**Kick-off: six-axis motion base for simulators and stage shows**

Integrators who build simulators and stage effects want a Stewart motion platform: a table on six driven legs that follows poses sent by their own computer. Their own fitters will install and service it with ordinary hand tools. We plan for 30 a year.

**Motion and load**
- Payload 300 kg, centred, with its centre of mass up to 450 mm above the table.
- From mid height, one motion at a time: 400 mm of heave in all, ±120 mm sideways and fore-and-aft, ±12° roll and pitch, ±15° yaw.
- 150 mm/s in heave, and 0.5 g for moments in any direction.
- The table stays where it is when power fails.
- 10,000 running hours, indoors, 5 to 35 °C, with stage dust.

**Site**
- The machine, leads apart, stands inside a 1.5 m circle.
- The table's top comes down to 1,150 mm or lower.
- No more than 350 kg without payload.
- Concrete floors, up to 5 mm out of level. Sites accept M12 floor anchors.
- Payload frames bolt to M10 threads: six on a 300 mm circle and six on a 680 mm circle.
- Supply: three-phase 220 V behind a 20 A breaker, 5.4 kW at rated output.
- Poses arrive over Ethernet.
- The emergency stop sits on the operator's desk, 4 m away, and works to EN 60204-1, stop category 1.

**Cost and making**
Parts and labour should come to €18,000 or less per machine. We are a machining and sheet-metal shop. Tooling may cost at most €3,000 for any one piece, and our press brake takes blanks up to 1 m long.

**Design reasoning**

## What the legs must push

The payload, table and sliding leg parts come to about 350 kg. Level and at rest, each leg carries 350 × 9.81 / (6 × cos 17.5°) = 600 N. Tilted, shifted poses load the legs unevenly. With the payload's centre 500 mm up, I estimate 2.7 kN at rest and 6.7 kN at 0.6 g on the worst leg. Both figures are still to be tested.

Tipping comes first. The feet put the tipping line 388 mm from the middle. At mid height the machine tips at 600 kg × 388 / (300 kg × 1,740) = 0.45 g, below the 0.5 g asked. It must be anchored.

## Tall and narrow: choosing the leg

| Choice | Taken | Alternative | Why the alternative loses |
|---|---|---|---|
| Drive | Ball-screw cylinder | Motor crank under each leg | 400 mm of heave needs a 200 mm crank: 2.7 kN × 0.2 m = 540 N m. The screw needs 2.7 kN × 10 mm / 2π = 4.3 N m |
| Motor place | Beside the barrel, by belt | In line below the screw | Closed leg 893 − 51 + 277 − 86 = 1,033 mm, even with stroke cut to the brief. The table then stops at 1,192 mm |
| Joints | Cross joints and a swivel | Rod ends | These swing about 15°. A 12° tilt on a 17° lean needs 29° |

Leaving the reducer out would shorten the in-line leg by 87 mm, but rated thrust before losses is then 1.5 kN with a 10 mm lead and 3.0 kN with 5 mm, too little over the 2.7 kN needed.

The folded leg measures 893 mm closed and 1,363 mm open, a stroke of 470 mm. The lower joints stand 534 mm from the middle and the upper ones 290 mm. The level table therefore travels from 1,042 to 1,536 mm.

## Motor, belt and screw

The 750 W servo gives 2.39 N m rated and 7.16 N m peak at 3,000 rpm. A 3:1 reducer and a 10 mm lead follow, at 85% efficiency:

- Rated thrust: 2.39 × 3 × 0.85 × 2π / 0.01 = 3.8 kN, against 2.7 kN.
- Peak thrust: 11.5 kN, against 6.7 kN.
- Speed: 3,000 / 3 × 10 / 60 = 167 mm/s. A 5:1 reducer would give 100 mm/s, which is too slow.
- Brake: 3.2 × 3 × 2π / 0.01 = 6.0 kN before friction, against 2.7 kN.

The reducer passes 21.5 N m at the peak and is rated 60. The belt runs 1:1 on 22-tooth pulleys and pulls 7.2 N m / 28 mm = 256 N rated.

The screw turns in an angular contact pair, nipped between belt plate and bearing block. Its nut pushes a piston and a hollow rod. The rod is thinnest round its M27 thread: 11.5 kN / 228 mm² = 50 MPa. A steel key in the barrel stops the piston turning. Polyurethane buffers stand 10 mm beyond each end of the stroke, and the limit switches trip before them.

## Six freedoms for each leg

Two crosses and a slide give a leg five freedoms. Six such legs would lock the table, so each lower joint also turns on a swivel in the base. Its bearings hang under the plate, which keeps the leg low. That sets the plate 60 mm above the floor, with 18 mm left under the spindle.

At 6.7 kN and 30° of lean, the 25 mm spindle sees 3.35 kN × 75 mm / 1,534 mm³ = 164 MPa of bending at its shoulder, and 12 MPa from the push itself. It is 42CrMo4. The model has a sharp corner there; its fillet, the notch and fatigue are still to be worked out before release.

The crosses and needle cups are a bought 27 × 81.8 kit. Each cup is rated 14 kN and takes half a leg's load, 5.8 kN at peak thrust. One yoke serves all four places on a leg. With two spare joints for each machine, that makes 28 × 30 = 840 a year, enough to share out the cost of a sand-casting pattern.

## Pieces and how we make them

| Pieces | Material | Process and what it asks |
|---|---|---|
| Base plate | S235, 15 mm | Laser cut, drilled, tapped: one flat plate, no welded frame |
| Table | 6061-T6, 20 mm | Milled, drilled. 26 kg, against 75 in steel |
| Yokes | Ductile iron | Sand cast with 2° draft, then bored |
| Swivel housing, rod flange, feet | C45 | Turned. Feet start as hexagon bar |
| Swivel spindle | 42CrMo4 | Turned |
| Belt case, cover, plate; bearing block; front cap; cable clamp | 6061-T6 | Milled or cut from plate |
| Barrel | 6063-T6 | Extruded with a 49.5 mm bore, honed to 50 |
| Piston, magnet collar | 6061-T6 | Turned; piston keyway milled |
| Rod | C45 tube | Turned, ground, chromed |
| Guide key | C45 | Sawn, drilled |
| Rod bush, tip bush, buffers | Bronze, acetal, TPU | Turned |
| Box walls and top | DC01, 2 mm | Laser cut, folded, welded |
| Mounting plate | Galvanised steel | Laser cut, tapped |
| Lid, handles | Acrylic, stainless 304 | Laser cut; bent rod |
| Rating plate | 5052-H32 | Laser cut |
| Motion board | FR4 | Printed circuit board |

The box's six walls would need a blank of about 1.5 m, so they are folded as two halves and welded.

Motors, reducers, ball screws, bearings, belts, switches, drives and switchgear are bought.

## Control box and leads

The box stands between the feet and holds three two-axis drives, the mains gear and the motion board. At 5.4 kW and a power factor of 0.75 it draws 5,400 / (√3 × 220 × 0.75) = 19 A.

Each leg has a motor lead of 8 mm, an encoder lead of 6 mm and two switch leads of 2.5 mm. They part at connectors beside the reducer. A clamp on the belt plate takes their pull, and a loose loop lets the leg lean. No lead runs to the table.

The stop station has a 10 m lead. It halts the legs; 0.3 s later the drives lose torque and the brakes close.

## Building and servicing it

1. Press the cross joints together on the bench, and bolt a belt case to each lower one.
2. Build each cylinder from its bearing block outwards.
3. Fit swivels, lower joints, electrics, box and feet to the base.
4. Stand the cylinders on their belt cases, prop them and bolt on the upper joints.
5. Lower the table, level and anchor, then plug in.

With the leg in place, the belt cover comes off and bares the reducer's four screws. A jack screw then tightens the belt. A new belt costs more work: the table is propped and the cylinder lifted off its case. I accept that, because the case carries the leg, and its floor lies 13 mm under the screw's pulley, too close to slip a 20 mm belt off. Service stands that carry table and payload must come with the machine; their height and strength are still to be worked out, before release.

## Check against the brief

| Target | Verdict |
|---|---|
| 300 kg, centre 450 mm up; 0.5 g | To be tested. Estimate 6.7 kN a leg, against 11.5 of thrust; the swivel bearings, 75 mm or more below the load, need the test most |
| Heave 400 mm | Met: 494 mm, level |
| ±120 mm, ±12°, ±15° | Met from mid height: 140 mm, 15°, 20°. Each alone keeps the legs between 1,040 and 1,210 mm, inside their 893 to 1,363, and the upper joints under 36° of their 45° |
| 150 mm/s heave | Met: 172 mm/s at the top, the slowest place |
| Holds without power | To be tested. Brake 6.0 kN, estimated need 2.7 |
| 10,000 hours, dust, 5 to 35 °C | To be tested. At a mean 1.7 kN the screw lasts (14 / 1.7)³ × 10⁶ turns, 5,600 km; 60 mm/s for that time is 2,160 km. The lives of bearings, needle cups and belt, and the box's heat at 35 °C, aren't shown and must be calculated before release |
| 1.5 m circle | Met: 1,346 mm over the plate's corners |
| Table down to 1,150 mm | Met: 1,042 mm |
| 350 kg | Met: 300 kg, estimated from sizes |
| Floor 5 mm out | Met: the feet take up 10 mm |
| M12 anchors, M10 pattern | Anchors fit the feet's 13.5 mm holes; their pull at 0.5 g has yet to be worked out. Pattern met: six M10 on 300 mm and six on 680 mm |
| 220 V, 20 A, 5.4 kW | To be tested. The motors take 19 A, and the 24 V supply up to 1 A more, which leaves no margin. The controller needs a cap on the motors' joint output, not worked out yet |
| Ethernet poses | Met: a socket on the box leads to the motion board |
| Stop 4 m away, category 1 | Lead met: 10 m. One of 5 m would be too short even for a desk at the back left, where its socket is, as 0.5 out from the box, 4 across and 0.7 up make 5.2. A desk on the far side takes 2.4 more, round half the 1.5 m circle, which makes 7.6 to the desk's edge and leaves 2.4 to cross its top. Stop sequence to be tested |
| Ordinary hand tools | Partly missed: new needle cups need a press, though joints unbolt whole. Two spare joints, ready pressed, come with each machine and fit any of the twelve places. The service stands, which a new belt or joint needs, as five legs can't hold the table, are missed too |
| €3,000 tooling, 1 m blanks | Blanks met: half the box's wall takes 3 × 255 = 765 mm. Tooling not costed. Only the yoke pattern and barrel die are special, and both need quotes before release |
| €18,000 | Not costed: parts and labour must be priced before release. Served by six equal legs, one yoke casting, bought cross kits and a flat base |

The main weak spot is the linkage itself. It folds at 90° of yaw, and nothing mechanical prevents that. The controller accepts only poses, and refuses any outside its limits. Should it fail, switches on the swivels, which turn with the table, must cut the drives' torque at once, well short of the fold. That guard is missed so far: the switches and their angle are still to be worked out, before release. The model lacks these switches, the service stands and the spare joints.

design.py (build123d, millimetres) builds the pieces and their assembly, and ends with product, the parts list, where each made piece names the folder of its shop programs. Its other words: bodies: what moves as one, the first standing still; joins: how the copies of a body hold; joints: a tree, each at 0 in the pose drawn; loops: pins that close a linkage; couples: gears, screws, belts and cables; cables: drawn only; order: each copy with the way it comes from, and how far; show: about six seconds of the product at work; stands: false if it is held, hung or bolted down; mounted: what a wall, door or bench holds; carries: the load of its use; yearly: how many are made in a year; spec: the ratings, loads, sizes and flows of such a product; drives: what moves each axis; tools: tool points with their payload. Part 1 of 3:

FILE: design.py
"""Six-axis Stewart motion platform: six fold-back electric cylinders between cross joints, and a control box on the base."""
import math

from build123d import *


# ---- base and table
BASE_Z, BASE_T = 60, 15  # underside above the floor; plate
BASE_TOP = BASE_Z + BASE_T
BASE_R, BASE_HALF, BASE_CORNER = 665, 105, 10  # middle to a cut corner; half its width; radius
CORNERS = (-30, 90, 210)
# The six levelling feet are hollow screws. With the base level, and before the machine runs, the site's M12 floor anchors are drilled, set and tightened through them.
STAND_R, STAND_HALF = 628, 86  # along a corner's middle line, and beside it
STAND_M, STAND_H, STAND_THREAD, STAND_FLATS, STAND_T = 35, 73.5, 32, 50, 14  # M35 x 1.5, on a hexagon
STAND_BORE, ANCHOR_HOLE, STAND_NUT = 27, 13.5, (35, 52, 8)  # the bore takes an 18 mm socket; lock nut KM7
FOOT_R, FOOT_HALF = 525, 100  # lower joints: along a corner's middle line, and beside it
HEAD_R, HEAD_HALF = 280, 75  # upper joints, likewise
TABLE_D, TABLE_T, TABLE_EDGE = 780, 20, 0.5
TABLE_AT, TABLE_TILT = (10, 0, 1280), (2.5, 4.5, 0)  # pose of the table's top face
MOST_SHIFT, MOST_TILT, MOST_YAW = 140, 15, 20  # the controller's limits on the table's pose: off the middle, off level, and turned
LOAD_RINGS, LOAD_M = ((150, 0), (340, 0)), 10  # six tapped holes on each radius for the payload
LABEL_AT, LABEL = (600, 24), (70, 80, 0.5)  # rating plate

# ---- cross joint
YOKE_H, YOKE_D, YOKE_T, YOKE_DRAFT = 58, 98, 10, 2  # cross to flange face; flange; draft in degrees
EAR_R, EAR_ROOT, EAR_IN = 20, 22, 30  # round the eye; half width at the root; inner face
EAR_CROWN, EAR_TIP, THROAT_R = 14, 41, 12  # beyond the crown the outer face curves in to the tip, which clears the other yoke
UPPER_SWING, LOWER_SWING = 45, 30  # degrees each way: the upper joints from straight, the lower ones from their working lean
YOKE_HOLES = [(x, y) for x in (-22, 22) for y in (-34, 34)]
YOKE_GRIP = 6  # left under the heads of its four M8 screws, which come from behind the flange
PILOT_D, PILOT_H, RECESS_H, PILOT_PLAY = 50, 2, 2.5, 0.06  # spigot of each yoke and its recess
# A forged cross kit 27 x 81.8 (series 1310): cross, four sealed needle cups whose floors take the end thrust, and snap rings.
CUP_D, CUP_END, CUP_L, CUP_WALL = 27, 40.9, 16, 2.4
PIN_D, CROSS_NECK, CROSS_HUB = 16.7, (19, 24.5), (30, 23)  # trunnion; diameter and reach of its neck; diameter and thickness of the hub
EYE_D, EYE_MOUTH = CUP_D - 0.04, 44.5  # start of the eye's lead-in
CLIP_GROOVE, CLIP_SLOT, CLIP_T = 28.6, 1.8, 1.5  # the kit's rings come from 1.45 to 1.65, and are picked for 0.1 end play
CLIP_FLOOR = CUP_END + CLIP_T - CLIP_SLOT  # the groove's inner wall

# ---- swivel under each lower joint, z from the top of the base
SWIVEL_HOLE, SWIVEL_D, SWIVEL_PCD, SWIVEL_SCREWS = 104, 140, 124, 6
SWIVEL_FLANGE, SWIVEL_HUB, SWIVEL_PILOT = 12, 68, 3
SPINDLE_UP, SPINDLE_T, SPINDLE_NECK, SPINDLE_END = 4, 14, 31, -57
BIG_BEARING = (25, 52, 15)  # 7205: bore, outside, width
SWIVEL_BEARINGS, SWIVEL_LAND = (-28, -47), 45
BIG_NUT = (25, 38, 7)  # M25 x 1.5; it sets the pair's preload

# ---- cylinder, z along the leg from the lower cross, x toward the motor
CASE_X, CASE_W, CASE_CORNER, CASE_Z, CASE_H = (-44, 148), 88, 3, YOKE_H, 51
# The case carries the leg. The cover beside it comes off in place, and bares all four of the reducer's screws; a jack screw then pushes the reducer out to tighten the belt.
# For a new belt the table is propped, and the cylinder is unplugged and lifted off its case.
CASE_SPAN, COVER_SPAN = (CASE_X[0], 50), (50.3, CASE_X[1])
CASE_FLOOR, COVER_FLOOR, CASE_ROOM = 12, 9, 64  # the belt's room
CASE_SCREWS, CASE_THREAD = [(x, y) for x in (-34, 43) for y in (-38, 38)], 17  # M6 from above; depth of their tapped holes
COVER_SCREWS = [(115, -36), (115, 36)]  # M6 from below
CASE_DOWELS, DOWEL_D, DOWEL_L = [(6, -38), (6, 38)], 5, 16
CASE_YOKE_HOLES = [(y, x) for x, y in YOKE_HOLES]
PLATE_Z, PLATE_T = CASE_Z + CASE_H, 16
MOTOR_X, BELT_SLIDE = 92, 3  # between the pulleys; travel that tightens the belt
BLOCK_Z, BLOCK_H = PLATE_Z + PLATE_T, 30
SMALL_BEARING = (15, 35, 11)  # 7202: bore, outside, width
BEARING_SUNK, BEARING_LAND = 4, 29  # the pair stands in the belt plate and pilots the block
SHIM = (25, 35, 0.5)  # DIN 988, picked from 0.3 to 0.9 so that block and plate nip the outer rings by 0.03
SMALL_NUT = (15, 25, 8)  # M15 x 1
BREATHER_Z, BREATHER_THREAD = 24.5, 7  # the air that the rod displaces leaves the block toward the reducer
JACK_Z, JACK_THREAD, JACK_HEAD = 10.5, 10, (8, 3.5)  # M5 in the block, its head against the reducer
BLOCK_LIP = 5  # carries the lower buffer
BARREL_Z, BARREL_L, BARREL_W, BARREL_CORNER, BORE = BLOCK_Z + BLOCK_H, 605, 65, 5, 50
TIE, TIE_CORE, TIE_DEEP = 46.5, 6.8, 24  # four M8 on a square at each end
TIES = [(x * TIE / 2, y * TIE / 2) for x in (-1, 1) for y in (-1, 1)]
SLOT_X, SLOT_Y, SLOT_D, SLOT_MOUTH = 13, 29, 4.2, 2.8  # C-slots for 4 mm switches
PANEL_W, PANEL_DEEP = 40, 0.6  # shallow flute on the other two faces
BORE_RAW, BORE_LEAD = 49.5, (0.7, 1.2)  # the bore as extruded, within 0.3: it is honed to 50 H8; width and length of the lead-in at each mouth
SPIGOT_D, SPIGOT_H = 49.9, 4  # block and cap in the barrel
GUIDE_W, GUIDE_T, GUIDE_IN, GUIDE_PLAY = 8, 5, 22, 0.2  # key against turning: its inner face from the axis
GUIDE_SCREWS, GREASE_Z, GUIDE_SEAT = (38, 573), 300, 29.5  # from the barrel's foot; seat of the screw heads
BUFFER_D, BUFFER_COLLAR, BUFFER_NOSE, BUFFER_T = 49.7, 4, 43.5, 10  # polyurethane, 95 Shore A; the guide key keeps the collar in, the nose has room to bulge
BUFFER_BORE, NUT_BUFFER_BORE = 34, 22  # round the rod, and under the ball nut's whole face
GUIDE_Z = SPIGOT_H + BUFFER_COLLAR + 0.2
GUIDE_L = BARREL_L - 2 * GUIDE_Z
CAP_Z, CAP_H, BOSS_D, BOSS_H = BARREL_Z + BARREL_L, 20, 46, 4
BUSH_D, BUSH_L, BUSH_PRESS, BUSH_BORE, BUSH_GROOVE = 38, 19, 0.07, 32.1, (33.6, 4)  # pressing closes the bore to 32.06; the groove is packed with grease
ROD_GROUND = 31.92  # 31.96 with its chrome, so it runs with 0.1 of play
WIPER_D, WIPER_H, CAP_LAND = 40, 6, 34
# The ring magnet gives 7 mT along a limit switch, and the 3 mT that work it from 5 before its middle to 5 past it: a switch trips 4 beyond the range, and stays on into the buffer.
STROKE, OVERRUN, SWITCH_BEYOND = 470, 10, 9  # the controller's range; from each end to the buffer, and to the limit switch's middle
SCREW_D, LEAD, SCREW_L = 20, 10, 585  # ball screw
SCREW_Z = BLOCK_Z - BEARING_SUNK + 2 * SMALL_BEARING[2]  # its shoulder
SEAT_DEEP = SCREW_Z - BLOCK_Z + SHIM[2]
JOURNAL_L, DRIVE_D, DRIVE_L, TIP_D, TIP_L = 35, 12, 24, 12, 16
TIP_BUSH_D, TIP_BUSH_L = 22.8, 12  # limits the screw's whip and keeps the nut on; it clears the rod's drawn bore, which may be 0.15 small and 0.4 off centre
NUT_D, NUT_L, NUT_M, NUT_THREAD = 38, 37, 35, 14  # ball nut with a threaded nose
NUT_Z = BARREL_Z + SPIGOT_H + BUFFER_T + OVERRUN  # rod right in
PISTON_D, PISTON_L, PISTON_BORE, PISTON_GROOVE = 49, 44, 25, 46.8
NUT_SEAT, ROD_SEAT, SEAT_RELIEF = 18, 19, 3  # depths of the piston's two threaded bores; relief at their ends
STRIP_Z, STRIP_W, STRIP_T = 14, 15, 1.55
MAGNET, MAGNET_SEAT = (36, 42, 4), (35.9, 4.2)  # bore, outside and width of the ring, which passes inside the guide key; it is bonded on a step that is longer than itself
MAGNET_Z = PISTON_L - MAGNET_SEAT[1]
COLLAR_D, COLLAR_T, COLLAR_PIN = 43, 6, 3  # on the rod's thread: it shuts the magnet in and meets the buffer; two holes for a pin spanner
GRUB_ZS, GREASE_WAY = (7, 34), 21.5  # the grease way stands behind the nipple at 217.5 of the stroke
ROD_D, ROD_BORE, ROD_L, ROD_M = 32, 24, 566, 27
ROD_STOCK, ROD_NOSE, ROD_RUNOUT = 33, ROD_SEAT + COLLAR_T + 2, 1.5  # the tube that it is skimmed and ground from; length of its M32 x 1.5
ROD_Z = NUT_Z + NUT_L + PISTON_L - ROD_SEAT
ROD_THREAD = 33  # M27 x 2 in the top of the rod
JAM_AF, JAM_T, FLANGE_T, STUD_L = 41, 13.5, 14, 43
FLANGE_Z = ROD_Z + ROD_L + 14
SHORTEST = FLANGE_Z + FLANGE_T + YOKE_H  # cross to cross, rod right in
SWITCH_D, SWITCH_L, SWITCH_SCREW_Z, SWITCH_LIFT = 4, 26, 10, 0.13  # its screw bears on the slot's floor and lifts it against the lips
SWITCH_ZS = [NUT_Z + NUT_L + MAGNET_Z + MAGNET[2] / 2 + s for s in (-SWITCH_BEYOND, STROKE + SWITCH_BEYOND)]

# ---- belt drive, HTD 8M
TEETH, BELT_PITCH, BELT_W = 22, 8, 20  # it pulls 260 N at rated torque, and 770 N at the peak
PULLEY_OD, PULLEY_RIM, PULLEY_LIP, PULLEY_HUB = 54.65, 59, 1.5, 34  # only the reducer's pulley has flanges and a hub
END_WASHER, END_THREAD = (5.5, 28, 3), 10  # an M5 screw in each shaft's end draws the pulley against its shoulder
PULLEY_L = 2 * PULLEY_LIP + BELT_W + 2
PULLEY_Z = SCREW_Z - JOURNAL_L  # its upper face
SCREW_KEY, GEAR_KEY = (4, 20, 2.5, 1.8), (6, 28, 3.5, 2.8)  # DIN 6885 A: width, length, depth in shaft, in hub
SCREW_KEY_Z, GEAR_KEY_Z = PULLEY_Z - 12, PULLEY_Z - 7

# ---- planetary reducer and servo motor
RATIO, MOTOR_NM, MOTOR_PEAK_NM, MOTOR_RPM, EFFICIENCY = 3, 2.39, 7.16, 3000, 0.85
GEAR_D, GEAR_FRONT, GEAR_RING, GEAR_L, GEAR_SQUARE = 78, 10, 33, 87, 16
HUB_D, HUB_SCREW, HUB_PORT = 40, (14.5, 5, 74), 8  # the clamping hub, the seat of its screw, the hole for the key
GEAR_PILOT, GEAR_PCD, GEAR_SHAFT, GEAR_SHAFT_L = 60, 70, 20, 40  # output face of a size 80 reducer
GEAR_WASHER, GEAR_SEAT = (6.4, 12, 1.6), (13, 8)  # hardened washers spread the heads' 9 kN over the slots, at 155 MPa; width and depth of their seats
GEAR_COLLAR = 5  # from that face to the shaft's shoulder
MOTOR_W, MOTOR_PCD, MOTOR_PILOT, MOTOR_SHAFT, MOTOR_SHAFT_L = 80, 90, 70, 19, 35  # 80 mm servo frame
MOTOR_Z, MOTOR_FLANGE, MOTOR_BODY, MOTOR_L = BLOCK_Z + GEAR_L, 8, 158, 190
PLUGS = ((-10, 88), (10, 164))  # power and encoder outlets: y and z of their lower ends
PLUG_X = 45

# ---- a leg's four leads part at three keyed connectors beside the reducer; below them a clamp on the belt plate takes the pull of the loop
# The motor's lead is 4 x 0.75 + 2 x 0.34 mm2: six cores of 1.8 lay up to 5.4, and come to 8 over screen and sheath.
STRANDS = {"motor": 8, "encoder": 6, "bottom switch": 2.5, "top switch": 2.5}
SWITCH_LEAD_Y, SWITCH_LEAD_GAP = 23, 3
CONNECTORS = {"motor": (20, 14, 22), "encoder": (14, 14, 20), "bottom switch": (8, 10, 12)}  # each half
CONNECTOR_Z = BLOCK_Z + 6  # their lower ends
CLAMP, CLAMP_CORNER, CLAMP_NIP, CLAMP_THREAD = (12, 80, 12), 1.5, 0.1, 11  # its grooves are shallower than the leads by this share
CLAMP_SCREW_YS = (-33, 33)  # M5

# ---- control box; on a wall, u runs to the right and v up from the base
SHEET, BEND_R = 2, 2
BOX_A, BOX_H, TOP_A = 221, 230, 165  # middle to a wall; wall height; middle to the top's edge
BOX_TOP = BOX_H + BOX_A - TOP_A + 1
SEAM = 0.2
TAB_U, TAB_W, TAB_L, TAB_HOLE_A, RELIEF = -85, 30, 26, 204, (2, 6)  # each wall's foot is screwed down from above, beside what the wall carries
# The top with its shoulders lifts off for wiring and service. It seats on a tab of three walls, bent to the shoulders' slope, with a screw in each.
SEAT_WALLS, SEAT_W, SEAT_L, SEAT_HOLE = (90, 210, 330), 40, 24, 14  # length and hole from the end of the bend
OPENING_D, LID_D, LID_T = 270, 324, 5
LID_SCREWS = [(x, y) for x in (-56, 56) for y in (-140, 140)]
HANDLE_Y, HANDLE_SPAN, HANDLE_H, HANDLE_D, HANDLE_R = 140, 76, 30, 8, 12
HANDLE_THREAD, HEAD_WAY = 9, 9  # tapped in each end; room in the box's top for the screw's head
LAMP_AT, INLET_AT, SERVICE_ATS, NET_AT = (-60, 152), (-60, 98), ((58, 154), (-7, 154)), (90, 154)
INLET_FLATS, TAG, TAG_BEND, TAG_W, TAG_L = 18.5, (20.3, 27, 0.8), 19, 7, 10  # flats keep the inlet from turning; a tag on a masked pad under its nut earths its shell and the plug's
BREAKER_AT, BREAKER, BREAKER_NECK, BREAKER_FIX = (30, 104), (98, 56, 25), (70, 40, 38), 84
GLAND_U, GLAND_V, GLAND_M, GLAND_HOLE = 40, 57, 32, 32.3
GLAND_WAYS = {"motor": (-4.5, -1.5), "encoder": (4.5, -1.5), "bottom switch": (-1, 5), "top switch": (3.5, 5)}  # the holes in its seal, with webs of 2
FAN_AT, FAN_W, FAN_T, FAN_PITCH, FAN_HOLE, GUARD_T = (0, 160), 120, 25, 105, 115, 8  # it blows in through a filter
VENT, STOP_AT, EARTH_AT = (28, 6), (-30, 40), (95, 110)
# The stop and reset buttons share a station on a 10 m lead. It goes on the operator's desk, out of the machine's reach.
STOP_BOX, STATION, STATION_PITCH = (-330, -1080), (106, 68, 53), 44  # where it is laid down; between its buttons
MAINS_COIL, STOP_COIL, FLOOR_COIL_R, STOP_TURNS = (5, -575), (-400, -690), 112, 12  # the spare length of two leads lies on the floor

# ---- inside the box. With the top off, a straight driver reaches every terminal and every unit's screws from above. The mains come in at the front; the board lies at the back, behind the drives
DECK_A, DECK_T, DECK_UP = 193, 3, 10
DECK_TOP = BASE_TOP + DECK_UP + DECK_T
DECK_POSTS = [(-205, 0), (205, 0), (-85, -175), (85, -175), (-85, 175), (85, 175)]
DRIVE, DRIVE_FIX, DRIVE_YS = (150, 70, 165), 162, (-95, -15, 65)  # two axes each; their fins run from the fan's side to the vents'
DRIVE_OF = [(0, -1), (0, 1), (1, 1), (2, 1), (2, -1), (1, -1)]  # each leg's drive, and which end of it
RAIL, RAIL_T, RAIL_X, RAIL_Y, RAIL_FIX = (35, 170, 7.5), 1, 144, 9, 154  # top-hat rail EN 60715
RAIL_STOP = (6, 45, 35)
UNITS = {"terminals": ((45, 72, 65), 6), "supply": ((55, 90, 90), 5), "safety": ((22.5, 99, 114), 3), "filter": ((63, 110, 50), 4), "contactor": ((45, 85, 101), 4)}  # size; terminals at each end
ROWS = {-1: (-52, ("terminals", "supply", "safety")), 1: (-44, ("filter", "contactor"))}  # left and right rail: where the row starts, and its units from the front
BAR_AT, BAR, BAR_FIX, BAR_POLES = (-96, -122), (9, 72, 10), 82, 8
BOARD_AT, BOARD, BOARD_FIX, BOARD_UP = (0, 147), (130, 90, 1.6), (120, 80), 10
CORE_D, CORES_AT = 3.2, (-28, -160)  # single cores of 2.5 mm2; a P-clip holds the three from inlet to breaker down on the plate
P_CLIP_D, P_CLIP_W, P_CLIP_T, P_CLIP_SCREW, P_CLIP_END, M4_WASHER = 7, 10, 1.2, 11.5, 16.5, (4.3, 9, 0.8)
P_CLIP_AXIS, P_CLIP_LEGS, P_CLIP_HOLE = P_CLIP_D / 2 + P_CLIP_T, 2 * P_CLIP_T + 0.2, (CORES_AT[0], CORES_AT[1] + P_CLIP_SCREW)
BASE_EARTH = (-30, -206)  # the lug lies on a pad masked against the powder, under a toothed washer and a screw
STUD_FLANGE, M4_NUT, LUG_T, TOOTHED_T = 1, 3.2, 0.8, 0.5  # the walls' earth: a welded stud, masked likewise, then nut, lug, toothed washer and nut
TOP_EARTH = (155, 0)  # the top has such a stud too, on a wire long enough to stand it beside the box
RAIL_HOLES = [(side * RAIL_X, RAIL_Y + s * RAIL_FIX / 2) for side in ROWS for s in (-1, 1)]
EAR_HOLES = [(s * DRIVE_FIX / 2, y) for y in DRIVE_YS for s in (-1, 1)] + [(BAR_AT[0], BAR_AT[1] + s * BAR_FIX / 2) for s in (-1, 1)]
EAR_T = 3
BOARD_PORTS = {"24 V": (-46, 32), "stop": (-22, 32), "bus": (8, 30), "host": (38, 30), "service": (54, -8)}

# ---- each leg's spare cable lies in a tied coil on the base
COIL_OUT, COIL_R, COIL_SWAY, COIL_TURNS, COIL_PITCH = 124, 88, 8, 6.25, 8.2  # middle from the box's wall; radius, and how far it wanders
COIL_U = GLAND_U + COIL_R - COIL_SWAY
COIL_V = GLAND_V - COIL_TURNS * COIL_PITCH  # the lowest turn of a strand that ends on the gland's axis
TIE_ROOM, TIE_W, TIE_T, TIE_ANGLES = (37, 62), 4.8, 1.3, (90, 270)

CLEAR = {3: 3.4, 4: 4.5, 5: 5.5, 6: 6.6, 8: 9}
PITCH = {3: 0.5, 4: 0.7, 5: 0.8, 6: 1, 8: 1.25, 10: 1.5}
CAP_HEAD = {3: (5.5, 2.5), 4: (7, 3), 5: (8.5, 4), 6: (10, 5), 8: (13, 6)}  # ISO 4762: head, key
COUNTERBORE = {6: (11, 6.5), 8: (14, 8.5)}
CLINCH = {4: (5.4, 7.9), 5: (6.4, 8.7)}  # hole, body
UP, DOWN = (Align.CENTER, Align.CENTER, Align.MIN), (Align.CENTER, Align.CENTER, Align.MAX)
FLIP = Rot(180, 0, 0)


def tan(degrees):
    return math.tan(math.radians(degrees))


def swung(x, y, degrees):
    c, s = math.cos(math.radians(degrees)), math.sin(math.radians(degrees))
    return x * c - y * s, x * s + y * c


def circle_of(d, count, start=0):
    return [swung(d / 2, 0, start + 360 * k / count) for k in range(count)]


def square_of(at, size):
    return [(at[0] + x * size[0] / 2, at[1] + y * size[1] / 2) for x in (-1, 1) for y in (-1, 1)]


def at_z(points, z):
    return [(x, y, z) for x, y in points]


def half_section(points):
    """The sketch of a turned shape, from (diameter, z)."""
    with BuildSketch(Plane.XZ) as section:
        Polygon(*[(d / 2, z) for d, z in points], align=None)
    return section.sketch


def ring_section(bore, outside, z0, z1, edge=0.0):
    if not edge:
        return half_section([(bore, z0), (outside, z0), (outside, z1), (bore, z1)])
    e = 2 * edge
    return half_section([(bore + e, z0), (outside - e, z0), (outside, z0 + edge), (outside, z1 - edge), (outside - e, z1), (bore + e, z1), (bore, z1 - edge), (bore, z0 + edge)])


def core(m):
    return round(m - PITCH[m] + 0.01, 1)


def blind_thread(m, deep):
    """A tapped hole down from z = 0, drilled three pitches deeper."""
    end = deep + 3 * PITCH[m]
    with BuildPart() as hole:
        revolve(half_section([(0, 0), (m, 0), (m, -deep), (core(m), -deep), (core(m), -end), (0, -end - core(m) / 2 / tan(70))]), Axis.Z)
    return hole.part


FEET = [swung(FOOT_R, s * FOOT_HALF, a) for a, s in ((210, 1), (-30, -1), (-30, 1), (90, -1), (90, 1), (210, -1))]
STANDS = [swung(STAND_R, s * STAND_HALF, a) for a in CORNERS for s in (-1, 1)]
HEADS = [Rot(0, 0, 120 * (k // 2)) * Pos(HEAD_HALF * (1 if k % 2 else -1), -HEAD_R, -TABLE_T) * Rot(0, 0, 90) for k in range(6)]  # x along the pin
SWIVEL_HOLES = [(x + u, y + v) for x, y in FEET for u, v in circle_of(SWIVEL_PCD, SWIVEL_SCREWS, 30)]
TAB_HOLES = [swung(TAB_HOLE_A, TAB_U, a) for a in range(30, 360, 60)]
TABLE_HOLES = [tuple((head * Pos(x, y)).position)[:2] for head in HEADS for x, y in YOKE_HOLES]
LOAD_HOLES = [p for r, start in LOAD_RINGS for p in circle_of(2 * r, 6, start)]
BASE_OUTLINE = [swung(BASE_R, s * BASE_HALF, a) for a in CORNERS for s in (-1, 1)]
BOARD_HOLES = square_of(BOARD_AT, BOARD_FIX)
HANDLE_HOLES = square_of((0, 0), (HANDLE_SPAN, 2 * HANDLE_Y))


# ================================================================ made pieces
def make_base_plate():
    with BuildPart() as base:
        with BuildSketch() as outline:
            Polygon(*BASE_OUTLINE, align=None)
            fillet(outline.vertices(), BASE_CORNER)
            with Locations(*FEET):
                Circle(SWIVEL_HOLE / 2, mode=Mode.SUBTRACT)
        extrude(amount=BASE_T)
        for places, d in ((SWIVEL_HOLES, CLEAR[8]), ([BASE_EARTH], 4), (DECK_POSTS + TAB_HOLES, 5), (STANDS, STAND_M)):  # the last three are tapped
            with Locations(*places):
                Hole(d / 2)
    return base.part


def make_levelling_foot():
    with BuildPart() as foot:
        with BuildSketch():
            RegularPolygon(STAND_FLATS / 2, 6, major_radius=False)
        extrude(amount=STAND_T)
        revolve(half_section([(0, STAND_T), (STAND_M, STAND_T), (STAND_M, STAND_H - 1), (STAND_M - 2, STAND_H), (0, STAND_H)]), Axis.Z)
        with Locations((0, 0, STAND_H)):
            CounterBoreHole(ANCHOR_HOLE / 2, STAND_BORE / 2, STAND_H - STAND_T)
            add(lead_in(STAND_BORE), mode=Mode.SUBTRACT)
    return foot.part


def yoke_screw_hole(thick):
    """A counterbored hole for a yoke's screw, down from the yoke's face at z = 0."""
    with BuildPart() as hole:
        revolve(half_section([(0, 0), (CLEAR[8], 0), (CLEAR[8], -YOKE_GRIP), (COUNTERBORE[8][0], -YOKE_GRIP), (COUNTERBORE[8][0], -thick), (0, -thick)]), Axis.Z)
    return hole.part


def make_table():
    with BuildPart() as table:
        Cylinder(TABLE_D / 2, TABLE_T, align=DOWN)
        chamfer(table.edges().filter_by(GeomType.CIRCLE), TABLE_EDGE)
        with Locations(*HEADS):
            add(recess(), rotation=(180, 0, 0), mode=Mode.SUBTRACT)
        with Locations(*[Pos(*p, -TABLE_T) * FLIP for p in TABLE_HOLES]):
            add(yoke_screw_hole(TABLE_T), mode=Mode.SUBTRACT)
        with Locations(*LOAD_HOLES):
            Hole(LOAD_M / 2)
    return table.part


def recess():
    """The seat of a yoke's spigot, down from z = 0, with its lead-in."""
    with BuildPart() as seat:
        revolve(half_section([(0, 0), (PILOT_D + 1, 0), (PILOT_D, -0.5), (PILOT_D, -RECESS_H), (0, -RECESS_H)]), Axis.Z)
    return seat.part


def lead_in(d, size=0.5):
    """A chamfer for the mouth of a bore that runs down from z = 0."""
    with BuildPart() as mouth:
        revolve(half_section([(0, 0), (d + 2 * size, 0), (d - 2 * size, -2 * size), (0, -2 * size)]), Axis.Z)
    return mouth.part


def yoke_casting(stock=0):
    """The yoke as cast, about its cross: the ears stand at +x and -x. stock is left on the flange's face."""
    face, top, lean = -YOKE_H - stock, YOKE_T - YOKE_H, tan(YOKE_DRAFT)
    with BuildPart() as casting:
        with BuildSketch(Plane.XZ) as round_body:
            Polygon((0, face), (YOKE_D / 2 + stock * lean, face), (YOKE_D / 2 - (YOKE_H + EAR_CROWN) * lean, EAR_CROWN), (EAR_TIP, EAR_R + 1), (0, EAR_R + 1), align=None)
            fillet(round_body.vertices().filter_by_position(Axis.Y, EAR_CROWN - 1, EAR_CROWN + 1), 14)
        revolve(axis=Axis.Z)
        with BuildSketch(Plane.YZ) as ears:
            touch = swung(EAR_R, 0, 2.4)
            with BuildLine():
                Polyline(touch, (EAR_ROOT, top), (YOKE_D, top), (YOKE_D, face), (-YOKE_D, face), (-YOKE_D, top), (-EAR_ROOT, top), (-touch[0], touch[1]))
                ThreePointArc(touch, (0, EAR_R), (-touch[0], touch[1]))
            make_face()
            fillet([v for v in ears.vertices() if abs(abs(v.X) - EAR_ROOT) < 0.01], 3)
        extrude(amount=YOKE_D, both=True, mode=Mode.INTERSECT)
        with BuildSketch(Plane.XZ) as throat:
            Polygon(*[(s * (EAR_IN + z * lean), z) for s, z in ((1, top + 1), (1, 30), (-1, 30), (-1, top + 1))], align=None)
            fillet(throat.vertices().group_by(Axis.Y)[0], THROAT_R)
        extrude(amount=YOKE_D, both=True, mode=Mode.SUBTRACT)
    return casting.part


def make_yoke():
    with BuildPart() as yoke:
        add(yoke_casting())
        d, z = PILOT_D - PILOT_PLAY, -YOKE_H - PILOT_H
        revolve(half_section([(0, -YOKE_H), (d, -YOKE_H), (d, z + 0.5), (d - 1, z), (0, z)]), Axis.Z)
        with Locations(*YOKE_HOLES):
            Hole(4)  # M8
        with Locations(Rot(0, 90, 0), Rot(0, -90, 0)):
            Cylinder(EYE_D / 2, YOKE_D, align=UP, mode=Mode.SUBTRACT)
            with Locations((0, 0, CLIP_FLOOR)):
                Cylinder(CLIP_GROOVE / 2, CLIP_SLOT, align=UP, mode=Mode.SUBTRACT)
            with Locations((0, 0, EYE_MOUTH)):
                Cone(EYE_D / 2, EYE_D / 2 + 3, 3, align=UP, mode=Mode.SUBTRACT)
    return yoke.part


def make_swivel_housing():
    top, under, foot = SWIVEL_PILOT - BASE_T, -BASE_T - SWIVEL_FLANGE, SWIVEL_BEARINGS[1]
    seat, pilot, land = BIG_BEARING[1], SWIVEL_HOLE - 0.6, foot + BIG_BEARING[2]
    with BuildPart() as housing:
        revolve(half_section([(seat + 1, top), (pilot - 2, top), (pilot, top - 1), (pilot, -BASE_T), (SWIVEL_D - 1, -BASE_T), (SWIVEL_D, -BASE_T - 0.5),
                              (SWIVEL_D, under + 0.5), (SWIVEL_D - 1, under), (SWIVEL_HUB + 6, under), (SWIVEL_HUB, under - 3), (SWIVEL_HUB, foot + 1), (SWIVEL_HUB - 2, foot),
                              (seat + 1, foot), (seat, foot + 0.5), (seat, land), (SWIVEL_LAND, land), (SWIVEL_LAND, SWIVEL_BEARINGS[0]), (seat, SWIVEL_BEARINGS[0]), (seat, top - 0.5)]), Axis.Z)
        with Locations(*circle_of(SWIVEL_PCD, SWIVEL_SCREWS, 30)):
            Hole(4)  # M8
    return housing.part


def make_swivel_spindle():
    under, shoulder, d = SPINDLE_UP - SPINDLE_T, SWIVEL_BEARINGS[0] + BIG_BEARING[2], BIG_BEARING[0]
    relief = SWIVEL_BEARINGS[1]
    with BuildPart() as spindle:
        revolve(half_section([(0, SPINDLE_UP), (YOKE_D - 1, SPINDLE_UP), (YOKE_D, SPINDLE_UP - 0.5), (YOKE_D, under + 0.5), (YOKE_D - 1, under), (SPINDLE_NECK, under), (SPINDLE_NECK, shoulder),
                              (d, shoulder), (d, relief + 3), (d - 2.4, relief + 3), (d - 2.4, relief), (d, relief), (d, SPINDLE_END + 1), (d - 2, SPINDLE_END), (0, SPINDLE_END)]), Axis.Z)
        with Locations((0, 0, SPINDLE_UP)):
            add(recess(), mode=Mode.SUBTRACT)
            with Locations(*YOKE_HOLES):
                add(yoke_screw_hole(SPINDLE_T), mode=Mode.SUBTRACT)
    return spindle.part


def case_outline(span):
    with BuildSketch() as outline:
        with Locations((sum(span) / 2, 0)):
            RectangleRounded(span[1] - span[0], CASE_W, CASE_CORNER)
    return outline.sketch


def belt_housing(span, floor):
    """One part of the tub round the belt, open toward the other."""
    with BuildPart() as tub:
        extrude(case_outline(span), amount=CASE_H)
        chamfer(tub.edges().group_by(Axis.Z)[0] + tub.edges().group_by(Axis.Z)[-1], 0.5)
        with BuildSketch(Plane.XY.offset(floor)):
            with Locations(((MOTOR_X + BELT_SLIDE) / 2, 0)):
                SlotCenterToCenter(MOTOR_X + BELT_SLIDE, CASE_ROOM)
        extrude(amount=CASE_H, mode=Mode.SUBTRACT)
    return tub.part


def make_belt_case():
    with BuildPart() as case:
        add(belt_housing(CASE_SPAN, CASE_FLOOR))
        with Locations(FLIP):
            add(recess(), mode=Mode.SUBTRACT)
            with Locations(*CASE_YOKE_HOLES):
                add(yoke_screw_hole(CASE_H), mode=Mode.SUBTRACT)
        with Locations(*at_z(CASE_SCREWS, CASE_H)):
            add(blind_thread(6, CASE_THREAD), mode=Mode.SUBTRACT)
        with Locations(*at_z(CASE_DOWELS, CASE_H)):
            add(dowel_hole(DOWEL_D + 0.03, DOWEL_L / 2 + 1), mode=Mode.SUBTRACT)
    return case.part


def make_belt_cover():
    with BuildPart() as cover:
        add(belt_housing(COVER_SPAN, COVER_FLOOR))
        with Locations(FLIP), Locations(*COVER_SCREWS):
            CounterBoreHole(CLEAR[6] / 2, COUNTERBORE[6][0] / 2, COUNTERBORE[6][1])
    return cover.part


def dowel_hole(d, deep):
    """Reamed to deep, in a drilled hole 2 deeper."""
    drill = DOWEL_D - 0.2
    with BuildPart() as hole:
        revolve(half_section([(0, 0), (d + 0.6, 0), (d, -0.3), (d, -deep), (drill, -deep), (drill, -deep - 2), (0, -deep - 2 - drill / 2 / tan(70))]), Axis.Z)
    return hole.part


GEAR_HOLES = circle_of(GEAR_PCD, 4)  # one between the belt's runs, and three outside them
GEAR_SCREWS = [(MOTOR_X + x, y) for x, y in GEAR_HOLES]
GEAR_RECESS, GEAR_WAY = 3.5, PULLEY_HUB + 3


def make_belt_plate():
    with BuildPart() as plate:
        extrude(case_outline(CASE_X), amount=PLATE_T)
        chamfer(plate.edges().group_by(Axis.Z)[0] + plate.edges().group_by(Axis.Z)[-1], 0.5)
        with Locations((0, 0, PLATE_T)):
            CounterBoreHole(BEARING_LAND / 2, SMALL_BEARING[1] / 2, BEARING_SUNK)
            add(lead_in(SMALL_BEARING[1]), mode=Mode.SUBTRACT)
        for places, width, z0, z1 in (([(MOTOR_X, 0)], GEAR_PILOT + 0.2, PLATE_T - GEAR_RECESS, PLATE_T), ([(MOTOR_X, 0)], GEAR_WAY, 0, PLATE_T),
                                      (GEAR_SCREWS, CLEAR[6], 0, PLATE_T), (GEAR_SCREWS, GEAR_SEAT[0], 0, GEAR_SEAT[1])):
            with BuildSketch(Plane.XY.offset(z0)):  # the reducer slides in these to tighten the belt
                with Locations(*places):
                    SlotCenterToCenter(BELT_SLIDE, width)
            extrude(amount=z1 - z0, mode=Mode.SUBTRACT)
        with Locations(*[Pos(p) * FLIP for p in TIES]):
            CounterBoreHole(CLEAR[8] / 2, COUNTERBORE[8][0] / 2, COUNTERBORE[8][1])
        with Locations(*CASE_SCREWS):
            Hole(CLEAR[6] / 2)
        with Locations(*COVER_SCREWS):
            Hole(3)  # M6
        with Locations(*[Pos(CASE_X[1], y, PLATE_T / 2) * Rot(0, 90, 0) for y in CLAMP_SCREW_YS]):
            add(blind_thread(5, CLAMP_THREAD), mode=Mode.SUBTRACT)
        with Locations(*[Pos(p) * FLIP for p in CASE_DOWELS]):
            add(dowel_hole(DOWEL_D - 0.02, DOWEL_L / 2), mode=Mode.SUBTRACT)
    return plate.part


def lead_groove(y, d, gap=0):
    """Place, width, depth and corner radius of the clamp's groove for a lead, or for two side by side."""
    return y, d + gap + 0.4, d * (1 - CLAMP_NIP), d / 2


CLAMP_GROOVES = [lead_groove(y, d) for (y, _), d in zip(PLUGS, STRANDS.values())] + [lead_groove(s * SWITCH_LEAD_Y, STRANDS["top switch"], SWITCH_LEAD_GAP) for s in (-1, 1)]  # for a leg of either hand


def make_cable_clamp():
    """It bears on x = 0."""
    with BuildPart() as clamp:
        with BuildSketch():
            with Locations((CLAMP[0] / 2, 0)):
                RectangleRounded(*CLAMP[:2], CLAMP_CORNER)
            for y, width, deep, r in CLAMP_GROOVES:
                with Locations((0, y)):
                    RectangleRounded(2 * deep, width, r, mode=Mode.SUBTRACT)
        extrude(amount=CLAMP[2])
        with Locations(*[Pos(0, y, CLAMP[2] / 2) * Rot(0, 90, 0) for y in CLAMP_SCREW_YS]):
            Hole(CLEAR[5] / 2)
    return clamp.part


def make_bearing_block():
    with BuildPart() as block:
        with BuildSketch():
            RectangleRounded(BARREL_W, BARREL_W, BARREL_CORNER)
        extrude(amount=BLOCK_H)
        with Locations((0, 0, BLOCK_H)):
            Cylinder(SPIGOT_D / 2, SPIGOT_H, align=UP)
        chamfer(block.edges().group_by(Axis.Z)[-1], 0.5)
        with Locations(FLIP):
            CounterBoreHole(NUT_BUFFER_BORE / 2, BEARING_LAND / 2, BLOCK_H + SPIGOT_H - BLOCK_LIP)
            Cylinder(SMALL_BEARING[1] / 2, SEAT_DEEP, align=DOWN, mode=Mode.SUBTRACT)
            add(lead_in(SMALL_BEARING[1]), mode=Mode.SUBTRACT)
        with Locations(Pos(BARREL_W / 2, 0, BREATHER_Z) * Rot(0, 90, 0)):
            CounterBoreHole(core(5) / 2, 2.5, BREATHER_THREAD, depth=BARREL_W / 2)  # M5
        with Locations(Pos(BARREL_W / 2, 0, JACK_Z) * Rot(0, 90, 0)):
            add(blind_thread(5, JACK_THREAD), mode=Mode.SUBTRACT)
        with Locations(*TIES):
            Hole(CLEAR[8] / 2)
    return block.part


def barrel_section(bore=BORE):
    with BuildSketch() as section:
        RectangleRounded(BARREL_W, BARREL_W, BARREL_CORNER)
        Circle(bore / 2, mode=Mode.SUBTRACT)
        Rectangle(GUIDE_W + GUIDE_PLAY, GUIDE_IN + GUIDE_T, align=(Align.CENTER, Align.MIN), mode=Mode.SUBTRACT)
        with Locations(*TIES):
            Circle(TIE_CORE / 2, mode=Mode.SUBTRACT)
        with GridLocations(2 * SLOT_X, 2 * SLOT_Y, 2, 2):
            Circle(SLOT_D / 2, mode=Mode.SUBTRACT)
        with GridLocations(2 * SLOT_X, BARREL_W, 2, 2):
            Rectangle(SLOT_MOUTH, BARREL_W - 2 * SLOT_Y, mode=Mode.SUBTRACT)
        with GridLocations(BARREL_W, 1, 2, 1):
            Rectangle(2 * PANEL_DEEP, PANEL_W, mode=Mode.SUBTRACT)
    return section.sketch


def make_barrel():
    with BuildPart() as barrel:
        extrude(barrel_section(), amount=BARREL_L)
        wide, long = BORE_LEAD
        with Locations(Location(), Pos(0, 0, BARREL_L) * FLIP):
            Cone(BORE / 2 + wide, BORE / 2 - wide, 2 * long, align=UP, mode=Mode.SUBTRACT)
        with Locations(*at_z(TIES, 0), *at_z(TIES, BARREL_L - TIE_DEEP)):
            Cylinder(4, TIE_DEEP, align=UP, mode=Mode.SUBTRACT)  # M8
        with Locations(*[Pos(0, BARREL_W / 2, z) * Rot(-90, 0, 0) for z in GUIDE_SCREWS]):
            CounterBoreHole(CLEAR[3] / 2, 3, BARREL_W / 2 - GUIDE_SEAT, depth=10)
        with Locations(Pos(0, BARREL_W / 2, GREASE_Z) * Rot(-90, 0, 0)):
            Cylinder(3, 10, align=DOWN, mode=Mode.SUBTRACT)  # M6, for the grease nipple
    return barrel.part


def make_guide_key():
    with BuildPart() as key:
        Box(GUIDE_W, GUIDE_T, GUIDE_L, align=UP)
        with Locations(*[Pos(0, 0, z - GUIDE_Z) * Rot(90, 0, 0) for z in (*GUIDE_SCREWS, GREASE_Z)]):
            Hole(1.5)  # M3 at both ends; grease passes through the middle one
    return key.part


def make_front_cap():
    top = CAP_H + BOSS_H
    with BuildPart() as cap:
        with BuildSketch():
            RectangleRounded(BARREL_W, BARREL_W, BARREL_CORNER)
        extrude(amount=CAP_H)
        chamfer(cap.edges().group_by(Axis.Z)[-1], 0.5)
        Cylinder(BOSS_D / 2, top, align=UP)
        Cylinder(SPIGOT_D / 2, SPIGOT_H, align=DOWN)
        chamfer(cap.edges().group_by(Axis.Z)[0] + cap.edges().group_by(Axis.Z)[-1], 0.5)
        revolve(half_section([(0, top), (WIPER_D + 1, top), (WIPER_D, top - 0.5), (WIPER_D, top - WIPER_H), (CAP_LAND, top - WIPER_H), (CAP_LAND, BUSH_L - SPIGOT_H),
                              (BUSH_D, BUSH_L - SPIGOT_H), (BUSH_D, 0.5 - SPIGOT_H), (BUSH_D + 1, -SPIGOT_H), (0, -SPIGOT_H)]), Axis.Z, mode=Mode.SUBTRACT)
        with Locations(*at_z(TIES, CAP_H)):
            CounterBoreHole(CLEAR[8] / 2, COUNTERBORE[8][0] / 2, COUNTERBORE[8][1])
    return cap.part


def make_rod_bush():
    with BuildPart() as bush:
        revolve(ring_section(BUSH_BORE, BUSH_D + BUSH_PRESS, 0, BUSH_L, 0.5), Axis.Z)
        with Locations((0, 0, BUSH_L / 2)):
            Cylinder(BUSH_GROOVE[0] / 2, BUSH_GROOVE[1], mode=Mode.SUBTRACT)
    return bush.part


def make_tip_bush():
    with BuildPart() as bush:
        revolve(ring_section(TIP_D + 0.1, TIP_BUSH_D, 0, TIP_BUSH_L, 0.5), Axis.Z)
    return bush.part


def buffer(bore):
    with BuildPart() as ring:
        revolve(half_section([(bore, 0), (BUFFER_D, 0), (BUFFER_D, BUFFER_COLLAR), (BUFFER_NOSE, BUFFER_COLLAR), (BUFFER_NOSE, BUFFER_T), (bore, BUFFER_T)]), Axis.Z)
    return ring.part


def make_buffer_ring():
    return buffer(BUFFER_BORE)


def make_nut_buffer():
    return buffer(NUT_BUFFER_BORE)


def make_piston():
    seat, step = PISTON_L - ROD_SEAT, MAGNET_SEAT[0]
    with BuildPart() as piston:
        revolve(half_section([(NUT_M + 1, 0), (PISTON_D - 2, 0), (PISTON_D, 1), (PISTON_D, MAGNET_Z - 1), (PISTON_D - 2, MAGNET_Z), (step, MAGNET_Z), (step, PISTON_L - 0.3), (step - 0.6, PISTON_L),
                              (ROD_D + 1, PISTON_L), (ROD_D, PISTON_L - 0.5), (ROD_D, seat),
                              (PISTON_BORE, seat), (PISTON_BORE, NUT_SEAT), (NUT_M, NUT_SEAT), (NUT_M, 0.5)]), Axis.Z)  # M35 x 1.5 for the ball nut, M32 x 1.5 for the rod
        for m, z in ((NUT_M, NUT_SEAT - SEAT_RELIEF), (ROD_D, seat)):
            revolve(ring_section(PISTON_BORE, m + 0.5, z, z + SEAT_RELIEF), Axis.Z, mode=Mode.SUBTRACT)
        revolve(ring_section(PISTON_GROOVE, BORE, STRIP_Z, STRIP_Z + STRIP_W), Axis.Z, mode=Mode.SUBTRACT)
        with Locations((0, GUIDE_IN - 0.5, 0)):
            Box(GUIDE_W + GUIDE_PLAY, GUIDE_T, PISTON_L, align=(Align.CENTER, Align.MIN, Align.MIN), mode=Mode.SUBTRACT)
        with Locations(Pos(0, 0, GREASE_WAY) * Rot(-90, 0, 0)):
            Cylinder(1.5, BORE, align=UP, mode=Mode.SUBTRACT)
        with Locations(*[Pos(0, 0, z) * Rot(90, 0, 0) for z in GRUB_ZS]):
            Cylinder(2.5, BORE, align=UP, mode=Mode.SUBTRACT)  # M5
    return piston.part


def make_magnet_collar():
    with BuildPart() as collar:
        revolve(ring_section(ROD_D, COLLAR_D, 0, COLLAR_T, 0.5), Axis.Z)  # M32 x 1.5
        with Locations(*[Rot(0, 0, a) * Pos(COLLAR_D / 2, 0, COLLAR_T / 2) * Rot(0, 90, 0) for a in (0, 180)]):
            Cylinder(COLLAR_PIN / 2, COLLAR_PIN, align=DOWN, mode=Mode.SUBTRACT)
    return collar.part


def make_rod():
    with BuildPart() as rod:
        revolve(half_section([(ROD_BORE + 2, 0), (ROD_D - 2, 0), (ROD_D, 1), (ROD_D, ROD_NOSE), (ROD_GROUND, ROD_NOSE), (ROD_GROUND, ROD_L - 0.5), (ROD_D - 1, ROD_L),
                              (ROD_M + 1, ROD_L), (ROD_M, ROD_L - 0.5), (ROD_M, ROD_L - ROD_THREAD), (ROD_BORE, ROD_L - ROD_THREAD), (ROD_BORE, 1)]), Axis.Z)
    return rod.part


def make_rod_flange():
    with BuildPart() as flange:
        revolve(half_section([(0, FLANGE_T), (YOKE_D - 1, FLANGE_T), (YOKE_D, FLANGE_T - 0.5), (YOKE_D, 0.5), (YOKE_D - 1, 0), (ROD_M - 3, 0), (ROD_M - 3, -4), (ROD_M, -4),
                              (ROD_M, 1.5 - STUD_L), (ROD_M - 3, -STUD_L), (0, -STUD_L)]), Axis.Z)
        with Locations((0, 0, FLANGE_T)):
            add(recess(), mode=Mode.SUBTRACT)
            with Locations(*YOKE_HOLES):
                add(yoke_screw_hole(FLANGE_T), mode=Mode.SUBTRACT)
    return flange.part


def wall(azimuth, at=(0, 0)):
    """A place on the outside of the box's wall that faces that way: x to the right, y up, z out."""
    return Rot(0, 0, azimuth + 90) * Pos(at[0], -BOX_A, at[1]) * Rot(90, 0, 0)


GLANDS = [(210, 1), (330, -1), (330, 1), (90, -1), (90, 1), (210, -1)]  # wall and side, one for each leg
FAN_HOLES = square_of(FAN_AT, (FAN_PITCH, FAN_PITCH))
BREAKER_HOLES = [(BREAKER_AT[0] + s * BREAKER_FIX / 2, BREAKER_AT[1]) for s in (-1, 1)]
NET_CUT, PORT_HOLE, LAMP_HOLE, INLET_HOLE = (17, 19), 12.2, 22.3, 20.2
# cut-outs of each wall: (u, v, width, height, corner radius); a round hole that is narrower than high has two flats
CUTS = {a: [(s * GLAND_U, GLAND_V, GLAND_HOLE, GLAND_HOLE, GLAND_HOLE / 2) for b, s in GLANDS if b == a] for a in (30, 90, 150, 210, 270, 330)}
CUTS[270] += [(*p, d, d, d / 2) for p, d in ((LAMP_AT, LAMP_HOLE), *[(p, PORT_HOLE) for p in SERVICE_ATS], *[(p, CLEAR[4]) for p in BREAKER_HOLES])]
CUTS[270] += [(*INLET_AT, INLET_FLATS + 0.2, INLET_HOLE, INLET_HOLE / 2), (*NET_AT, *NET_CUT, 0.5), (*BREAKER_AT, BREAKER_NECK[0] + 1, BREAKER_NECK[1] + 1, 1)]
CUTS[30] += [(*p, CLEAR[4], CLEAR[4], CLEAR[4] / 2) for p in FAN_HOLES] + [(*FAN_AT, FAN_HOLE, FAN_HOLE, FAN_HOLE / 2)]
CUTS[150] += [(u, v, *VENT, VENT[1] / 2) for u in range(-85, 86, 34) for v in range(90, 211, 15)] + [(*STOP_AT, PORT_HOLE, PORT_HOLE, PORT_HOLE / 2)]
WALL_END = (BOX_A - SHEET) * tan(30) - SEAM / 2  # from a wall's middle to the welded seam
TOP_FLAT, TOP_BEND_Z = TOP_A - (BEND_R + SHEET) * tan(22.5), BOX_TOP - SHEET - BEND_R  # the middle of a shoulder's bend
SHOULDER_L = (TOP_BEND_Z - BOX_H) * math.sqrt(2) + BEND_R  # its inner edge lands on the wall
SHOULDER_HALF = (TOP_FLAT * tan(30) - 0.5, (TOP_FLAT + (BEND_R + SHOULDER_L) / math.sqrt(2)) * tan(30) - SEAM)
SEAT_A = BOX_A - SHEET - BEND_R
SEAT_Z = TOP_FLAT + TOP_BEND_Z - SEAT_A - SHEET * math.sqrt(2)  # the middle of a seat's bend, which lays its tab against the shoulder
SHOULDER_HOLE = (SEAT_A - TOP_FLAT + TOP_BEND_Z - SEAT_Z) / math.sqrt(2) - SEAT_HOLE


def top_seat(azimuth):
    """The hole in that wall's seat, on the face that the shoulder lies on; z points out."""
    return Rot(0, 0, azimuth) * Pos(SEAT_A, 0, SEAT_Z) * Rot(0, 45, 0) * Pos(-SEAT_HOLE, 0, BEND_R + SHEET)


def cut_out(w, h, r):
    with BuildSketch() as hole:
        if w <= h == 2 * r:
            Circle(r)
            if w < h:
                Rectangle(w, 2 * h, mode=Mode.INTERSECT)
        elif h == 2 * r:
            SlotOverall(w, h)
        else:
            RectangleRounded(w, h, r)
    return hole.sketch


def three_walls(middle):
    """Half of the box's side, folded from one strip, with a foot tab on each wall and the seats for the top."""
    with BuildPart() as half:
        with BuildSketch() as plan:
            sides = [[swung(a, -WALL_END, middle - 60), swung(a, -a * tan(30), middle), swung(a, a * tan(30), middle), swung(a, WALL_END, middle + 60)] for a in (BOX_A, BOX_A - SHEET)]
            Polygon(*sides[0], *sides[1][::-1], align=None)
            for side, radius in zip(sides, (BEND_R + SHEET, BEND_R)):
                fillet([v for v in plan.vertices() if min(math.dist((v.X, v.Y), p) for p in side[1:3]) < 0.01], radius)
        extrude(amount=BOX_H)
        for a in (middle - 60, middle, middle + 60):
            with BuildSketch(Plane(wall(a))):
                for at, wide, bend in [((TAB_U, 0), TAB_W, BEND_R + SHEET)] + [((0, BOX_H), SEAT_W, BOX_H - SEAT_Z)] * (a in SEAT_WALLS):
                    with Locations(at):
                        Rectangle(wide + 2 * RELIEF[0], 2 * RELIEF[1])
                        Rectangle(wide, 2 * RELIEF[1], mode=Mode.SUBTRACT)
                        Rectangle(wide, 2 * bend)
                for u, v, *size in CUTS[a]:
                    with Locations((u, v)):
                        add(cut_out(*size))
            extrude(amount=-SHEET, mode=Mode.SUBTRACT)
            with BuildSketch(Plane.XZ.rotated((0, 0, a)).offset(-TAB_U)):
                with BuildLine():
                    x, z = BOX_A - SHEET - BEND_R, BEND_R + SHEET
                    Polyline((x, 0), (BOX_A - TAB_L, 0), (BOX_A - TAB_L, SHEET), (x, SHEET))
                    CenterArc((x, z), BEND_R, -90, 90)
                    CenterArc((x, z), z, -90, 90)
                    Line((BOX_A - SHEET, z), (BOX_A, z))
                make_face()
            extrude(amount=TAB_W / 2, both=True)
            with Locations(swung(TAB_HOLE_A, TAB_U, a)):
                Cylinder(CLEAR[5] / 2, SHEET, align=UP, mode=Mode.SUBTRACT)
            if a in SEAT_WALLS:
                with BuildSketch(Plane.XZ.rotated((0, 0, a))):
                    with BuildLine():
                        inner, outer = [CenterArc((SEAT_A, SEAT_Z), r, 0, 45) for r in (BEND_R, BEND_R + SHEET)]
                        slope = Vector(swung(SEAT_L, 0, 135))
                        Line(inner @ 0, outer @ 0)
                        Polyline(inner @ 1, inner @ 1 + slope, outer @ 1 + slope, outer @ 1)
                    make_face()
                extrude(amount=SEAT_W / 2, both=True)
                with Locations(top_seat(a)):
                    Cylinder(CLINCH[5][0] / 2, SHEET, align=DOWN, mode=Mode.SUBTRACT)
    return half.part


def make_box_front():
    return three_walls(270)


def make_box_back():
    return three_walls(90)

def make_box_top():
    """The seams between its shoulders are welded and dressed."""
    z = TOP_BEND_Z
    with BuildPart() as shoulder:
        with BuildSketch(Plane.XZ.offset(-SHOULDER_HALF[0])):
            with Locations((TOP_FLAT, z + BEND_R)):
                Rectangle(1, SHEET, align=(Align.MAX, Align.MIN))
            with BuildLine():
                inner, outer = CenterArc((TOP_FLAT, z), BEND_R, 45, 45), CenterArc((TOP_FLAT, z), BEND_R + SHEET, 45, 45)
                Line(inner @ 0, outer @ 0)
                Line(inner @ 1, outer @ 1)
            make_face()
        extrude(amount=2 * SHOULDER_HALF[0])
        with BuildSketch(Plane(Pos(TOP_FLAT, 0, z) * Rot(0, 45, 0) * Pos(0, 0, BEND_R))):
            Polygon((0, -SHOULDER_HALF[0]), (SHOULDER_L, -SHOULDER_HALF[1]), (SHOULDER_L, SHOULDER_HALF[1]), (0, SHOULDER_HALF[0]), align=None)
        extrude(amount=SHEET)
    with BuildPart() as top:
        with BuildSketch(Plane.XY.offset(BOX_TOP - SHEET)):
            Polygon(*[swung(TOP_FLAT, s * SHOULDER_HALF[0], a) for a in range(30, 360, 60) for s in (-1, 1)], align=None)
            Circle(OPENING_D / 2, mode=Mode.SUBTRACT)
            with Locations(*LID_SCREWS):
                Circle(CLINCH[4][0] / 2, mode=Mode.SUBTRACT)
            with Locations(*HANDLE_HOLES):
                Circle(HEAD_WAY / 2, mode=Mode.SUBTRACT)
        extrude(amount=SHEET)
        with PolarLocations(0, 6, 30):
            add(shoulder.part)
        with Locations(*map(top_seat, SEAT_WALLS)):
            Cylinder(CLEAR[5] / 2, SHEET, align=UP, mode=Mode.SUBTRACT)
    return top.part


def make_lid():
    with BuildPart() as lid:
        Cylinder(LID_D / 2, LID_T, align=UP)
        with Locations(*LID_SCREWS, *HANDLE_HOLES):
            Hole(CLEAR[4] / 2)
    return lid.part


def make_handle():
    with BuildPart() as handle:
        with BuildLine(Plane.XZ):
            FilletPolyline((-HANDLE_SPAN / 2, 0), (-HANDLE_SPAN / 2, HANDLE_H), (HANDLE_SPAN / 2, HANDLE_H), (HANDLE_SPAN / 2, 0), radius=HANDLE_R)
        with BuildSketch():
            with Locations((-HANDLE_SPAN / 2, 0)):
                Circle(HANDLE_D / 2)
        sweep()
        with Locations(*[Pos(s * HANDLE_SPAN / 2, 0, 0) * FLIP for s in (-1, 1)]):
            add(blind_thread(4, HANDLE_THREAD), mode=Mode.SUBTRACT)
    return handle.part


DECK_OUTLINE, DECK_CORNER = circle_of(2 * DECK_A / math.cos(math.radians(30)), 6), 10


def make_mounting_plate():
    with BuildPart() as deck:
        with BuildSketch() as outline:
            Polygon(*DECK_OUTLINE, align=None)
            fillet(outline.vertices(), DECK_CORNER)
        extrude(amount=DECK_T)
        for places, d in ((DECK_POSTS, CLEAR[5]), (EAR_HOLES + RAIL_HOLES + [P_CLIP_HOLE], 4), (BOARD_HOLES, 3)):  # the last two are tapped
            with Locations(*places):
                Hole(d / 2)
    return deck.part


def make_motion_board():
    with BuildPart() as board:
        Box(*BOARD, align=UP)
        with GridLocations(*BOARD_FIX, 2, 2):
            Hole(1.6)
        with Locations(BOARD_PORTS["bus"], BOARD_PORTS["host"]), Locations((-5.7, 3), (5.7, 3)):
            Hole(1.6)  # pegs of the RJ45 jacks
    return board.part


def make_rating_plate():
    with BuildPart() as label:
        with BuildSketch():
            RectangleRounded(*LABEL[:2], 2)
        extrude(amount=LABEL[2])
    return label.part


# ================================================================ bought pieces
def hex_socket(key, z, deep):
    with BuildPart() as socket:
        with BuildSketch(Plane.XY.offset(z)):
            RegularPolygon(key / 2, 6, major_radius=False)
        extrude(amount=-deep)
    return socket.part


def make_cap_screw(m, length):
    head, key = CAP_HEAD[m]
    with BuildPart() as screw:
        revolve(half_section([(0, -length), (m - 1, -length), (m, 0.5 - length), (m, 0), (head, 0), (head, 0.9 * m), (0.9 * head, m), (0, m)]), Axis.Z)
        add(hex_socket(key, m, 0.55 * m), mode=Mode.SUBTRACT)
    return screw.part


def make_button_screw(length):
    """ISO 7380 M5."""
    with BuildPart() as screw:
        with BuildSketch(Plane.XZ):
            with BuildLine():
                Polyline((2, 2.75), (0, 2.75), (0, -length), (2, -length), (2.5, 0.5 - length), (2.5, 0), (4.75, 0), (4.75, 0.4))
                RadiusArc((4.75, 0.4), (2, 2.75), -5.5)
            make_face()
        revolve(axis=Axis.Z)
        add(hex_socket(3, 2.75, 1.8), mode=Mode.SUBTRACT)
    return screw.part


def make_set_screw(m, length):
    """ISO 4026."""
    tip, key = {2: (1.5, 0.9), 5: (3.8, 2.5)}[m]
    with BuildPart() as screw:
        revolve(half_section([(0, -length), (tip, -length), (m, (m - tip) / 2 - length), (m, 0), (0, 0)]), Axis.Z)
        add(hex_socket(key, 0, 0.45 * m), mode=Mode.SUBTRACT)
    return screw.part


def make_hex_nut(m, flats, high):
    with BuildPart() as nut:
        with BuildSketch():
            RegularPolygon(flats / 2, 6, major_radius=False)
        extrude(amount=high)
        revolve(half_section([(m, 0), (flats, 0), (1.2 * flats, 0.06 * flats), (1.2 * flats, high - 0.06 * flats), (flats, high), (m, high)]), Axis.Z, mode=Mode.INTERSECT)
    return nut.part


def make_jack_screw(length):
    """ISO 4017 M5."""
    with BuildPart() as screw:
        add(make_hex_nut(5, *JACK_HEAD))
        revolve(half_section([(0, -length), (4, -length), (5, 0.5 - length), (5, JACK_HEAD[1]), (0, JACK_HEAD[1])]), Axis.Z)
    return screw.part


def make_end_washer():
    with BuildPart() as washer:
        revolve(ring_section(*END_WASHER[:2], 0, END_WASHER[2], 0.3), Axis.Z)
    return washer.part


def make_washer(bore, outside, thick):
    with BuildPart() as washer:
        revolve(ring_section(bore, outside, 0, thick), Axis.Z)
    return washer.part


def make_toothed_washer(bore, outside, teeth):
    """Pressed flat."""
    with BuildPart() as washer:
        with BuildSketch():
            Circle(outside / 2)
            Circle(bore / 2, mode=Mode.SUBTRACT)
            with PolarLocations(outside / 2, teeth):
                Rectangle((outside - bore) / 2, 1, mode=Mode.SUBTRACT)
        extrude(amount=TOOTHED_T)
    return washer.part


def make_earth_tag():
    """A ring under the inlet's nut; its tail runs along x and stands off the wall, with an eye for the wire."""
    bore, outside, thick = TAG
    with BuildPart() as tag:
        with BuildSketch():
            Circle(outside / 2)
            Rectangle(TAG_BEND, TAG_W, align=(Align.MIN, Align.CENTER))
            Circle(bore / 2, mode=Mode.SUBTRACT)
        extrude(amount=thick)
        with BuildSketch(Plane.YZ.offset(TAG_BEND)):
            Rectangle(TAG_W, TAG_L, align=(Align.CENTER, Align.MIN))
            with Locations((0, TAG_L - 3)):
                Circle(1.7, mode=Mode.SUBTRACT)
        extrude(amount=thick)
    return tag.part
